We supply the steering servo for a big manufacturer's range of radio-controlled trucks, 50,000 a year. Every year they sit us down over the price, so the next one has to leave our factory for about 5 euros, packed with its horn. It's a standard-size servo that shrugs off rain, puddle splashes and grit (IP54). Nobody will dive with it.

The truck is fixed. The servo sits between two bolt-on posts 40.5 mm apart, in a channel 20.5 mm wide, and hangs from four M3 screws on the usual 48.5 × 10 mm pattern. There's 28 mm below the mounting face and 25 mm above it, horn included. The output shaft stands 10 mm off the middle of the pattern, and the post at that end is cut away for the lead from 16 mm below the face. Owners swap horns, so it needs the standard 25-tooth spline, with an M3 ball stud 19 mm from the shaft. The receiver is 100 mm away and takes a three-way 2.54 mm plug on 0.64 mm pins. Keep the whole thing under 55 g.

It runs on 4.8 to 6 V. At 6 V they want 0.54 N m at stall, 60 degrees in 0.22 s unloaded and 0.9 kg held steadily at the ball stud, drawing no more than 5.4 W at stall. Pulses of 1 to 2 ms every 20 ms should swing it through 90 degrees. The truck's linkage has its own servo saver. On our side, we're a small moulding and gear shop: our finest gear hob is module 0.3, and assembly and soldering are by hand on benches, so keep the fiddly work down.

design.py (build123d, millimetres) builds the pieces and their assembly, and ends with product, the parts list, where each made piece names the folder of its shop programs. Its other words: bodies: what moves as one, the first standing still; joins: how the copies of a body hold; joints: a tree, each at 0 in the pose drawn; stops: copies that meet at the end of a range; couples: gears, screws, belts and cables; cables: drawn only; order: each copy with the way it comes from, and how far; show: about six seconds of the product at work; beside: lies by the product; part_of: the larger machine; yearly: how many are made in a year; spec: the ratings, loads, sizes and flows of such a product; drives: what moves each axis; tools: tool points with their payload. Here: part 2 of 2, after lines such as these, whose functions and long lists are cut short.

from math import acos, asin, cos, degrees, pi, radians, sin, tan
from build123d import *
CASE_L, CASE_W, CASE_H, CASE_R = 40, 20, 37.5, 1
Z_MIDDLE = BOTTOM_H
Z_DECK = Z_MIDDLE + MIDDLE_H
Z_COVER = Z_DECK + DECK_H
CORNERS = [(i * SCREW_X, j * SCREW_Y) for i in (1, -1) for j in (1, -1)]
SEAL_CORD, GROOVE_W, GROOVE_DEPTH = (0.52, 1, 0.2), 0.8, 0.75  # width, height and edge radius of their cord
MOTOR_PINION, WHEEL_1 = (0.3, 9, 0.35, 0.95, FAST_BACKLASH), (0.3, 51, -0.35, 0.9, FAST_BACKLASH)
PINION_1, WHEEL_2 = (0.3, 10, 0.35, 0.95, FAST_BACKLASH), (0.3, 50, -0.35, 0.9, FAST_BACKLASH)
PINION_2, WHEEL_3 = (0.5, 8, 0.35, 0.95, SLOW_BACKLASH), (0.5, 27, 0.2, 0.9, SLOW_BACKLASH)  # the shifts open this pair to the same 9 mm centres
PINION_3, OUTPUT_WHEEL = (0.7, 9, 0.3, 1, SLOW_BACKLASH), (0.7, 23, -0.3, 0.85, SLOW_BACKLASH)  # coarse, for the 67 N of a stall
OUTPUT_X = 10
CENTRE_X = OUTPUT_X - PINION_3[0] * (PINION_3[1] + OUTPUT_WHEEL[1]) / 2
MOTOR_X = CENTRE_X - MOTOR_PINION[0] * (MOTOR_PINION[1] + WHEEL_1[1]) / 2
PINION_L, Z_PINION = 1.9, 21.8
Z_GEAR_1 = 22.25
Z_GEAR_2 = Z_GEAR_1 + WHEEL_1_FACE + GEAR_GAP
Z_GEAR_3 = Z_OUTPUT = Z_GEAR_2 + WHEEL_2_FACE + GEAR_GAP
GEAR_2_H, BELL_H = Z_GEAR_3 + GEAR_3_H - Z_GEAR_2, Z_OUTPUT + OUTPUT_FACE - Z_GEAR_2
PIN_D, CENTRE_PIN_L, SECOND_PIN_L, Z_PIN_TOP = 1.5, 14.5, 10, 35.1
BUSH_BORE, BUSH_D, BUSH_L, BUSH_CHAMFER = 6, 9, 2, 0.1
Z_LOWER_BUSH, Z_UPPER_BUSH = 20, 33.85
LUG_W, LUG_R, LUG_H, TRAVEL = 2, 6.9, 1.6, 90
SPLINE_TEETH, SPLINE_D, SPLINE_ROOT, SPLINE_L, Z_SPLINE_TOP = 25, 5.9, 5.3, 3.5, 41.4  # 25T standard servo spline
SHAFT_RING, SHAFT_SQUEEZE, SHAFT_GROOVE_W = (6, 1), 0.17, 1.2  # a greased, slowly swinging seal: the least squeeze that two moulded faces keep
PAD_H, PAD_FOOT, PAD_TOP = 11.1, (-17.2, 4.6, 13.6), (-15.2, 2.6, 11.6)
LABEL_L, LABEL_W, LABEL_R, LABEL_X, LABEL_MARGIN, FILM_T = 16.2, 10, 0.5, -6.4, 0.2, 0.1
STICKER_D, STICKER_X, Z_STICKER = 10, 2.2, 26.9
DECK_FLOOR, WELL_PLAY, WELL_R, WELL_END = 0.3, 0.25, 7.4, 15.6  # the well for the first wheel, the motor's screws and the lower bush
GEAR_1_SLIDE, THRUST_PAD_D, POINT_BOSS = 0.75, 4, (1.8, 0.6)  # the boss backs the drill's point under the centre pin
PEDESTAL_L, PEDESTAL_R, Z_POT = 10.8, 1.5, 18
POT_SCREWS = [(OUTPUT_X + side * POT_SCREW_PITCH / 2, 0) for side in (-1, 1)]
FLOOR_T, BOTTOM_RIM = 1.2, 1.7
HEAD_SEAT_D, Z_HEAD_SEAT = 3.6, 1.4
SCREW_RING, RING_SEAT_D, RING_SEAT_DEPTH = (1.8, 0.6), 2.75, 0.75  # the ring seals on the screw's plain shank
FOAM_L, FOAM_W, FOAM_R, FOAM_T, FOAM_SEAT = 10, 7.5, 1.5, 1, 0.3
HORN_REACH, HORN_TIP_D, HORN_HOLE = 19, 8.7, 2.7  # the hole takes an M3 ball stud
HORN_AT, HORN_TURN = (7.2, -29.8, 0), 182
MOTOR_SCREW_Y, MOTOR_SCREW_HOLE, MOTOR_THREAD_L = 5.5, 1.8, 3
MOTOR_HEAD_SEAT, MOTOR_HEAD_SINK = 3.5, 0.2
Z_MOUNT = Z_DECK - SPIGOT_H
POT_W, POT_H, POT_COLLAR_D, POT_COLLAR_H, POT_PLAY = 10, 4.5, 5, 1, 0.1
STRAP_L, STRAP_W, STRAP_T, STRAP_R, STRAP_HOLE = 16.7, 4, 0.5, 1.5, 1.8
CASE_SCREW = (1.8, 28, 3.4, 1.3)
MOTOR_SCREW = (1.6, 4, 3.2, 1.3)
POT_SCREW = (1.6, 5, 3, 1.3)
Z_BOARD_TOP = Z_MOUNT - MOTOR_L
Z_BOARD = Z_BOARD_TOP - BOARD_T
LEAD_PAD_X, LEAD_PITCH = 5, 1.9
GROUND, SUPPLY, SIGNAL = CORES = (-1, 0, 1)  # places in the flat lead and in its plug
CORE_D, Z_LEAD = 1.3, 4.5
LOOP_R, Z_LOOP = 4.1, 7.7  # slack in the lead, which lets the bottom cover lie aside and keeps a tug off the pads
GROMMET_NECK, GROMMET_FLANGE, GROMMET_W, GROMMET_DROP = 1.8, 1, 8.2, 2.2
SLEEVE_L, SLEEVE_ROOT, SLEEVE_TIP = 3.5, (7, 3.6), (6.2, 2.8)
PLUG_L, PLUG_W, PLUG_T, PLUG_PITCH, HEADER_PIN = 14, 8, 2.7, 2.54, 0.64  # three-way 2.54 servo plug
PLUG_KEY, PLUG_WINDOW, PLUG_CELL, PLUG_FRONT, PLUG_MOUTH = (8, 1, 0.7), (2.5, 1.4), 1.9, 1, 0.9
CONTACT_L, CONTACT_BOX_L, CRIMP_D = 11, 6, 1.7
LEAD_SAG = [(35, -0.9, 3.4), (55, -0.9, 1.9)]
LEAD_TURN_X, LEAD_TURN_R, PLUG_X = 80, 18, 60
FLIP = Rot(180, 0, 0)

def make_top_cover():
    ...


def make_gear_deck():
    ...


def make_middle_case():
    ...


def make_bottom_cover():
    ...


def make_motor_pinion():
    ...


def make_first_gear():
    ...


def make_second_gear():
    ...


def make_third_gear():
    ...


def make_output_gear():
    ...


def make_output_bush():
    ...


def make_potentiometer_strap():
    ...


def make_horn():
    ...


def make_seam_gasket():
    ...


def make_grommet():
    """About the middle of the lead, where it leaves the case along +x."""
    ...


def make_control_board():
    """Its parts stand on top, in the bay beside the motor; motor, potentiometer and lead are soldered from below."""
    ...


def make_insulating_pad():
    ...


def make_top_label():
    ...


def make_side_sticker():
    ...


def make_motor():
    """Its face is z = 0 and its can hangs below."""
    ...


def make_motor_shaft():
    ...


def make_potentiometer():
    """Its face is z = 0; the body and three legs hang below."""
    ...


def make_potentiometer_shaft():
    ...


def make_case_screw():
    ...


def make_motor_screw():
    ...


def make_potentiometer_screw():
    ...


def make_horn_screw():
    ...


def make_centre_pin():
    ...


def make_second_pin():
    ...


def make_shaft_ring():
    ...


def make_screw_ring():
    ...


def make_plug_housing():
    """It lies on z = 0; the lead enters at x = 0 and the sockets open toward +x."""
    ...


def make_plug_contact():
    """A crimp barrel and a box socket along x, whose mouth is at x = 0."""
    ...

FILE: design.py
def lead_core(k, finish):
    """One core of the flat lead, k cores to the left of its middle, from its pad to its contact."""
    y, r, plug_y = k * CORE_D, LEAD_TURN_R + k * CORE_D, -2 * LEAD_TURN_R - k * PLUG_PITCH
    out, back, floor = [1, 0, 0], [-1, 0, 0], 0.55 * CORE_D
    pad_y, flange_x = k * LEAD_PITCH, CASE_L / 2 - GROMMET_NECK - GROMMET_FLANGE
    return {"d": CORE_D, "finish": finish, "through": [
        ["case", [LEAD_PAD_X, pad_y, Z_BOARD_TOP], [0, 0, 1]],
        ["case", [LEAD_PAD_X, pad_y, Z_LOOP], [0, 0, 1]],
        ["case", [LEAD_PAD_X + LOOP_R, pad_y, Z_LOOP + LOOP_R], out],
        ["case", [flange_x - LOOP_R, pad_y, (Z_LOOP + LOOP_R + Z_LEAD) / 2], [0.1, 0, -1]],
        ["case", [flange_x, pad_y, Z_LEAD], out],
        ["case", [CASE_L / 2 + GROMMET_FLANGE + SLEEVE_L, pad_y, Z_LEAD], out],
        *[["case", [x, middle + y, z], [1, 0, -0.08]] for x, middle, z in LEAD_SAG],
        ["case", [LEAD_TURN_X, y, floor], out],
        ["case", [LEAD_TURN_X + r, -LEAD_TURN_R, floor], [0, -1, 0]],
        ["case", [LEAD_TURN_X, -LEAD_TURN_R - r, floor], back],
        ["case", [PLUG_X, plug_y, PLUG_T / 2], back],
        ["case", [PLUG_X - PLUG_L + PLUG_FRONT + CONTACT_BOX_L, plug_y, PLUG_T / 2], back]]}


if __name__ == "__main__":
    gasket, screw_ring, contact = make_seam_gasket(), make_screw_ring(), make_plug_contact()
    case_screw, motor_screw, pot_screw, bush = make_case_screw(), make_motor_screw(), make_potentiometer_screw(), make_output_bush()
    plug_place = Pos(PLUG_X, -2 * LEAD_TURN_R) * Rot(0, 0, 180)
    assembly = Compound(children=[
        Location() * make_bottom_cover(),  # Bottom cover-1
        Pos(0, 0, Z_MIDDLE) * make_middle_case(),  # Middle case-1
        Pos(0, 0, Z_DECK) * make_gear_deck(),  # Gear deck-1
        Pos(0, 0, Z_COVER) * make_top_cover(),  # Top cover-1
        *[Pos(0, 0, z) * gasket for z in (Z_MIDDLE - GROOVE_DEPTH / 2, Z_DECK + GROOVE_DEPTH / 2, Z_COVER - GROOVE_DEPTH / 2)],  # Seam gasket
        *[Pos(x, y, Z_HEAD_SEAT) * FLIP * case_screw for x, y in CORNERS],  # Case screw
        *[Pos(x, y, Z_HEAD_SEAT + RING_SEAT_DEPTH / 2) * screw_ring for x, y in CORNERS],  # Screw O-ring
        Pos(MOTOR_X, 0, Z_MOUNT) * make_motor(),  # Motor-1
        Pos(MOTOR_X, 0, Z_MOUNT) * make_motor_shaft(),  # Motor shaft-1
        *[Pos(MOTOR_X, side * MOTOR_SCREW_Y, Z_DECK + DECK_FLOOR - MOTOR_HEAD_SINK) * motor_screw for side in (1, -1)],  # Motor screw
        Pos(MOTOR_X, 0, Z_PINION) * make_motor_pinion(),  # Motor pinion-1
        Pos(CENTRE_X, 0, Z_PIN_TOP - CENTRE_PIN_L) * make_centre_pin(),  # Centre pin-1
        Pos(MOTOR_X, 0, Z_PIN_TOP - SECOND_PIN_L) * make_second_pin(),  # Second pin-1
        Pos(CENTRE_X, 0, Z_GEAR_1) * make_first_gear(),  # First gear-1
        Pos(MOTOR_X, 0, Z_GEAR_2) * make_second_gear(),  # Second gear-1
        Pos(CENTRE_X, 0, Z_GEAR_3) * make_third_gear(),  # Third gear-1
        Pos(OUTPUT_X, 0, Z_OUTPUT) * make_output_gear(),  # Output gear-1
        *[Pos(OUTPUT_X, 0, z) * bush for z in (Z_UPPER_BUSH, Z_LOWER_BUSH)],  # Output bush
        Pos(OUTPUT_X, 0, Z_UPPER_BUSH + BUSH_L + SHAFT_GROOVE_W / 2) * make_shaft_ring(),  # Shaft O-ring-1
        Pos(OUTPUT_X, 0, Z_SPLINE_TOP) * make_horn_screw(),  # Horn screw-1
        Pos(OUTPUT_X, 0, Z_POT) * make_potentiometer(),  # Potentiometer-1
        Pos(OUTPUT_X, 0, Z_POT) * make_potentiometer_shaft(),  # Potentiometer shaft-1
        Pos(OUTPUT_X, 0, Z_POT - POT_H - STRAP_T) * make_potentiometer_strap(),  # Potentiometer strap-1
        *[Pos(x, y, Z_POT - POT_H - STRAP_T) * FLIP * pot_screw for x, y in POT_SCREWS],  # Potentiometer screw
        Pos(0, 0, Z_BOARD) * make_control_board(),  # Control board-1
        Pos(MOTOR_X, 0, FLOOR_T + FOAM_SEAT) * make_insulating_pad(),  # Insulating pad-1
        Pos(CASE_L / 2, 0, Z_LEAD) * make_grommet(),  # Grommet-1
        plug_place * make_plug_housing(),  # Plug housing-1
        *[plug_place * Pos(PLUG_L - PLUG_FRONT, k * PLUG_PITCH, PLUG_T / 2) * contact for k in CORES],  # Plug contact
        Pos(LABEL_X, 0, Z_COVER + PAD_H - FILM_T) * make_top_label(),  # Top label-1
        Pos(STICKER_X, -CASE_W / 2, Z_STICKER) * Rot(90, 0, 0) * make_side_sticker(),  # Side sticker-1
        Pos(*HORN_AT) * Rot(0, 0, HORN_TURN) * make_horn(),  # Horn-1
    ])


def hinge(name, x, z):
    return {"name": name, "type": "hinge", "on": "case", "moves": name, "at": [x, 0, z], "axis": [0, 0, 1]}


def forming_thread(size, length):
    """The thread of a screw that forms its own in plastic, over a length from its tip."""
    return [{"male": True, "d": size[0], "pitch": -0.6, "from": [0, 0, length - size[1]], "to": [0, 0, -size[1]]}]


def copies(name, count):
    return [f"{name}-{k + 1}" for k in range(count)]


ABOVE, BELOW = [0, 0, 1], [0, 0, -1]
BLACK, NATURAL = "#2b2b2d plastic", "#f0ede4 plastic"
MOTOR_NAME = "brushed DC servo motor 16 x 17, 6 V, 11100 rpm, stall 3.6 mN m at 0.95 A, knurled 1.2 mm shaft"
POT_NAME = "servo potentiometer 10 mm, 5k linear, 220 deg, flatted 3 mm shaft, long board legs"
PLUG_NAME = "servo plug, 3-way, 2.54 mm pitch, keyed, crimp contacts 3 A"

product = {
    "name": "Water-resistant standard RC servo",
    "yearly": 50000,
    "pieces": {
        "Top cover": {"folder": "top_cover", "material": "PA6-GF30", "finish": BLACK},
        "Gear deck": {"folder": "gear_deck", "material": "PA6-GF30", "finish": BLACK},
        "Middle case": {"folder": "middle_case", "material": "aluminium 6063-T6", "finish": "aluminium"},
        "Bottom cover": {"folder": "bottom_cover", "material": "PA6-GF30", "finish": BLACK},
        "Motor pinion": {"folder": "motor_pinion", "material": "brass C360", "finish": "brass"},
        "First gear": {"folder": "first_gear", "material": "PA6-GF30", "finish": NATURAL},
        "Second gear": {"folder": "second_gear", "material": "PBT-GF30", "finish": NATURAL},
        "Third gear": {"folder": "third_gear", "material": "PA6-GF30", "finish": BLACK},
        "Output gear": {"folder": "output_gear", "material": "PBT-GF30", "finish": BLACK},
        "Potentiometer strap": {"folder": "potentiometer_strap", "material": "galvanised steel DX51D", "finish": "zinc steel"},
        "Horn": {"folder": "horn", "material": "PA6-GF30", "finish": BLACK},
        "Seam gasket": {"folder": "seam_gasket", "material": "silicone", "finish": "black rubber"},
        "Grommet": {"folder": "grommet", "material": "silicone", "finish": "black rubber"},
        "Control board": {"folder": "control_board", "material": "FR4", "finish": "green plastic"},
        "Insulating pad": {"folder": "insulating_pad", "material": "foam", "finish": "dark grey rubber"},
        "Top label": {"folder": "top_label", "material": "PET", "finish": "white plastic"},
        "Side sticker": {"folder": "side_sticker", "material": "PET", "finish": "white plastic"},
        "Motor": {"bought": MOTOR_NAME, "material": "steel", "finish": "zinc steel", "grams": 14.7,
                  "threads": [{"male": False, "d": MOTOR_SCREW[0], "pitch": 0.35, "from": [0, side * MOTOR_SCREW_Y, 0], "to": [0, side * MOTOR_SCREW_Y, -MOTOR_THREAD_L]} for side in (1, -1)]},
        "Motor shaft": {"bought": MOTOR_NAME, "material": "steel", "finish": "steel", "grams": 0.17},
        "Potentiometer": {"bought": POT_NAME, "material": "PBT", "finish": "black plastic", "grams": 0.9},
        "Potentiometer shaft": {"bought": POT_NAME, "material": "acetal", "finish": "black plastic", "grams": 0.15},
        "Output bush": {"bought": "miniature sintered bronze bush 6 x 9 x 2, sized and oil-soaked", "material": "sintered bronze SINT-A50, oil-soaked", "finish": "bronze", "grams": 0.46},
        "Centre pin": {"bought": "hardened and ground steel pin 1.5 x 14.5", "material": "hardened steel", "finish": "steel", "grams": 0.2},
        "Second pin": {"bought": "hardened and ground steel pin 1.5 x 10", "material": "hardened steel", "finish": "steel", "grams": 0.14},
        "Case screw": {"bought": "thread-forming pan head screw 1.8 x 28, cross recess, nickel plated", "material": "steel", "finish": "nickel", "grams": 0.6,
                       "threads": forming_thread(CASE_SCREW, 8)},
        "Potentiometer screw": {"bought": "thread-forming pan head screw 1.6 x 5, cross recess, nickel plated", "material": "steel", "finish": "nickel", "grams": 0.12,
                                "threads": forming_thread(POT_SCREW, POT_SCREW[1])},
        "Motor screw": {"bought": "ISO7045 M1.6x4"},
        "Horn screw": {"bought": "TAPPING 2.9x9.5", "finish": "nickel"},
        "Shaft O-ring": {"bought": "ORING 6x1", "material": "rubber NBR"},
        "Screw O-ring": {"bought": "ORING 1.8x0.6", "material": "rubber NBR"},
        "Plug housing": {"bought": PLUG_NAME, "material": "PA6", "finish": "black plastic", "grams": 0.2},
        "Plug contact": {"bought": PLUG_NAME, "material": "brass", "finish": "gold", "grams": 0.06},
    },
    "bodies": {
        "case": ["Bottom cover-1", "Middle case-1", "Gear deck-1", "Top cover-1"],
        "output": ["Output gear-1", "Horn screw-1", "Potentiometer shaft-1"],
        "third gear": ["Third gear-1"],
        "second gear": ["Second gear-1"],
        "first gear": ["First gear-1"],
        "rotor": ["Motor shaft-1", "Motor pinion-1"],
    },
    "joins": [
        ["Motor pinion-1", "Motor shaft-1", "press"],
        ["Output bush-1", "Top cover-1", "press"],
        ["Output bush-2", "Gear deck-1", "press"],
        ["Potentiometer shaft-1", "Output gear-1", "press"],
        *[[screw, "Motor-1", "glue"] for screw in copies("Motor screw", 2)],  # thread-locking compound
        ["Control board-1", "Motor-1", "solder"],
        ["Control board-1", "Potentiometer-1", "solder"],
        ["Insulating pad-1", "Bottom cover-1", "glue"],
        ["Top label-1", "Top cover-1", "glue"],
        ["Side sticker-1", "Top cover-1", "glue"],
        ["Side sticker-1", "Gear deck-1", "glue"],
    ],
    "joints": [
        {**hinge("output", OUTPUT_X, Z_UPPER_BUSH), "range": [-TRAVEL, TRAVEL]},  # stop to stop; pulses of 1 to 2 ms use the middle half
        hinge("third gear", CENTRE_X, Z_GEAR_3),
        hinge("second gear", MOTOR_X, Z_GEAR_2 + BELL_H),
        hinge("first gear", CENTRE_X, Z_GEAR_1),
        hinge("rotor", MOTOR_X, Z_MOUNT),
    ],
    "stops": [{"joint": "output", "at": end, "between": ["Output gear-1", "Top cover-1"]} for end in (-TRAVEL, TRAVEL)],
    "couples": [
        {"follows": "third gear", "drive": "output", "ratio": -OUTPUT_WHEEL[1] / PINION_3[1], "between": ["Third gear-1", "Output gear-1"]},
        {"follows": "second gear", "drive": "third gear", "ratio": -WHEEL_3[1] / PINION_2[1], "between": ["Second gear-1", "Third gear-1"]},
        {"follows": "first gear", "drive": "second gear", "ratio": -WHEEL_2[1] / PINION_1[1], "between": ["First gear-1", "Second gear-1"]},
        {"follows": "rotor", "drive": "first gear", "ratio": -WHEEL_1[1] / MOTOR_PINION[1], "between": ["Motor pinion-1", "First gear-1"]},
    ],
    # Behind lead and bridge the motor stalls at 3.4 mN m. 244 : 1 at 90% a stage turns that into 0.54 N m, and its 11100 rpm into 60 degrees in 0.22 s.
    "drives": [{"joint": "output", "by": ["Motor-1", "Motor shaft-1"], "rated": 0.18, "peak": 0.54, "speed": 273, "brake": False}],
    "tools": [{"on": "Output gear-1", "at": [OUTPUT_X - HORN_REACH, 0, Z_SPLINE_TOP], "payload_kg": 0.9}],
    # Supply: 4.8 to 6 V from the receiver, 10 mA at rest and 0.9 A at stall, by the red and black 26 AWG cores to J1.
    # Logic: 3.3 V, 5 mA, from the regulator U2 to the controller U1 and the potentiometer.
    # Command: a pulse of 1 to 2 ms every 20 ms by the white core to J1. Without pulses the bridge is off; there is no brake or stop button.
    # Motor: driven by the bridge Q1 to Q4 (4 A), its two tabs soldered into the board at M1.
    # Position sensor: the potentiometer, its three legs soldered into the board at RV1.
    "cables": [lead_core(GROUND, "black plastic"), lead_core(SUPPLY, "#c8323c plastic"), lead_core(SIGNAL, "white plastic")],
    "order": [
        {"group": "motor", "steps": [
            {"put": ["Motor-1", "Motor shaft-1"]},
            {"put": ["Motor pinion-1"], "from": ABOVE, "travel": 5}]},
        {"group": "tray", "steps": [
            {"put": ["Bottom cover-1"]},
            {"put": ["Insulating pad-1"], "from": ABOVE, "travel": 10},
            {"put": ["Grommet-1"], "from": ABOVE, "travel": 10},  # it comes bonded on the lead, and its inner flange takes a tug; the adhesive is no piece
            {"put": ["Seam gasket-1"], "from": ABOVE, "travel": 6}]},
        {"group": "lid", "steps": [
            {"put": ["Top cover-1"]},
            {"put": ["Shaft O-ring-1"], "from": BELOW, "travel": 16},
            {"put": ["Output bush-1"], "from": BELOW, "travel": 16}]},
        {"put": ["Gear deck-1"]},
        {"put": ["Output bush-2"], "from": ABOVE, "travel": 8},
        {"put": ["@motor"], "from": BELOW, "travel": 14},
        {"put": copies("Motor screw", 2), "from": ABOVE, "travel": 12},
        {"put": ["Potentiometer-1", "Potentiometer shaft-1"], "from": BELOW, "travel": 28},
        {"put": ["Potentiometer strap-1"], "from": BELOW, "travel": 14},
        {"put": copies("Potentiometer screw", 2), "from": BELOW, "travel": 18},
        {"put": ["First gear-1"], "path": [[GEAR_1_SLIDE, 0, 0], [0, 0, 10]]},
        {"put": ["Centre pin-1", "Second pin-1"], "from": ABOVE, "travel": 12},
        {"put": ["Second gear-1"], "from": ABOVE, "travel": 14},
        {"put": ["Output gear-1"], "from": ABOVE, "travel": 18},  # the nest backs the potentiometer's strap while the gear is pushed on
        {"put": ["Third gear-1"], "from": ABOVE, "travel": 18},  # teeth, pins and journals are then greased; the grease is no piece
        {"put": ["Seam gasket-3"], "from": ABOVE, "travel": 20},
        {"put": ["@lid"], "from": ABOVE, "travel": 20},
        # The gearbox now lies on its lid.
        {"put": ["Seam gasket-2"], "from": BELOW, "travel": 24},
        {"put": ["Middle case-1"], "from": BELOW, "travel": 24},
        # The lead is soldered in, and its slack lets the tray lie aside while the motor's tabs and the potentiometer's legs are soldered.
        {"put": ["Control board-1"], "from": BELOW, "travel": 6},
        {"put": ["@tray"], "from": BELOW, "travel": 10},
        {"put": copies("Screw O-ring", 4), "from": BELOW, "travel": 5},
        {"put": copies("Case screw", 4), "from": BELOW, "travel": 32},
        {"put": ["Horn screw-1"], "from": ABOVE, "travel": 12},
        {"put": ["Top label-1"], "from": ABOVE, "travel": 10},
        {"put": ["Side sticker-1"], "from": [0, -1, 0], "travel": 10},
        {"put": ["Plug housing-1", *copies("Plug contact", 3)], "from": ABOVE, "travel": 10},  # it comes crimped on the lead
        {"put": ["Horn-1"], "from": ABOVE, "travel": 10},
    ],
    "beside": ["Horn-1"],
    "part_of": "radio-controlled truck",
    "show": [
        {"move": {"output": 45}, "seconds": 0.8},
        {"move": {"output": -45}, "seconds": 1.2},
        {"move": {"output": TRAVEL}, "seconds": 1.4},
        {"move": {"output": -TRAVEL}, "seconds": 1.8},
        {"move": {"output": 0}, "seconds": 1},
    ],
    "spec": {
        "grams": 47,  # 45 for the servo and 2 for its horn
        "volts": 6, "watts": 5.4,
        "ip": 54,
        "work": [{"drive": "rotor", "by": "motor", "out": "output", "travel": 2 * TRAVEL, "newtons": 540, "rated": 3.4}],
        "loads": [{"joint": "output", "newton_metres": 0.54},
                  {"on": "Output gear-1", "newtons": 28, "way": [0, 1, 0], "at": [OUTPUT_X, 0, Z_SPLINE_TOP]}],  # the link's pull at stall
    },
}
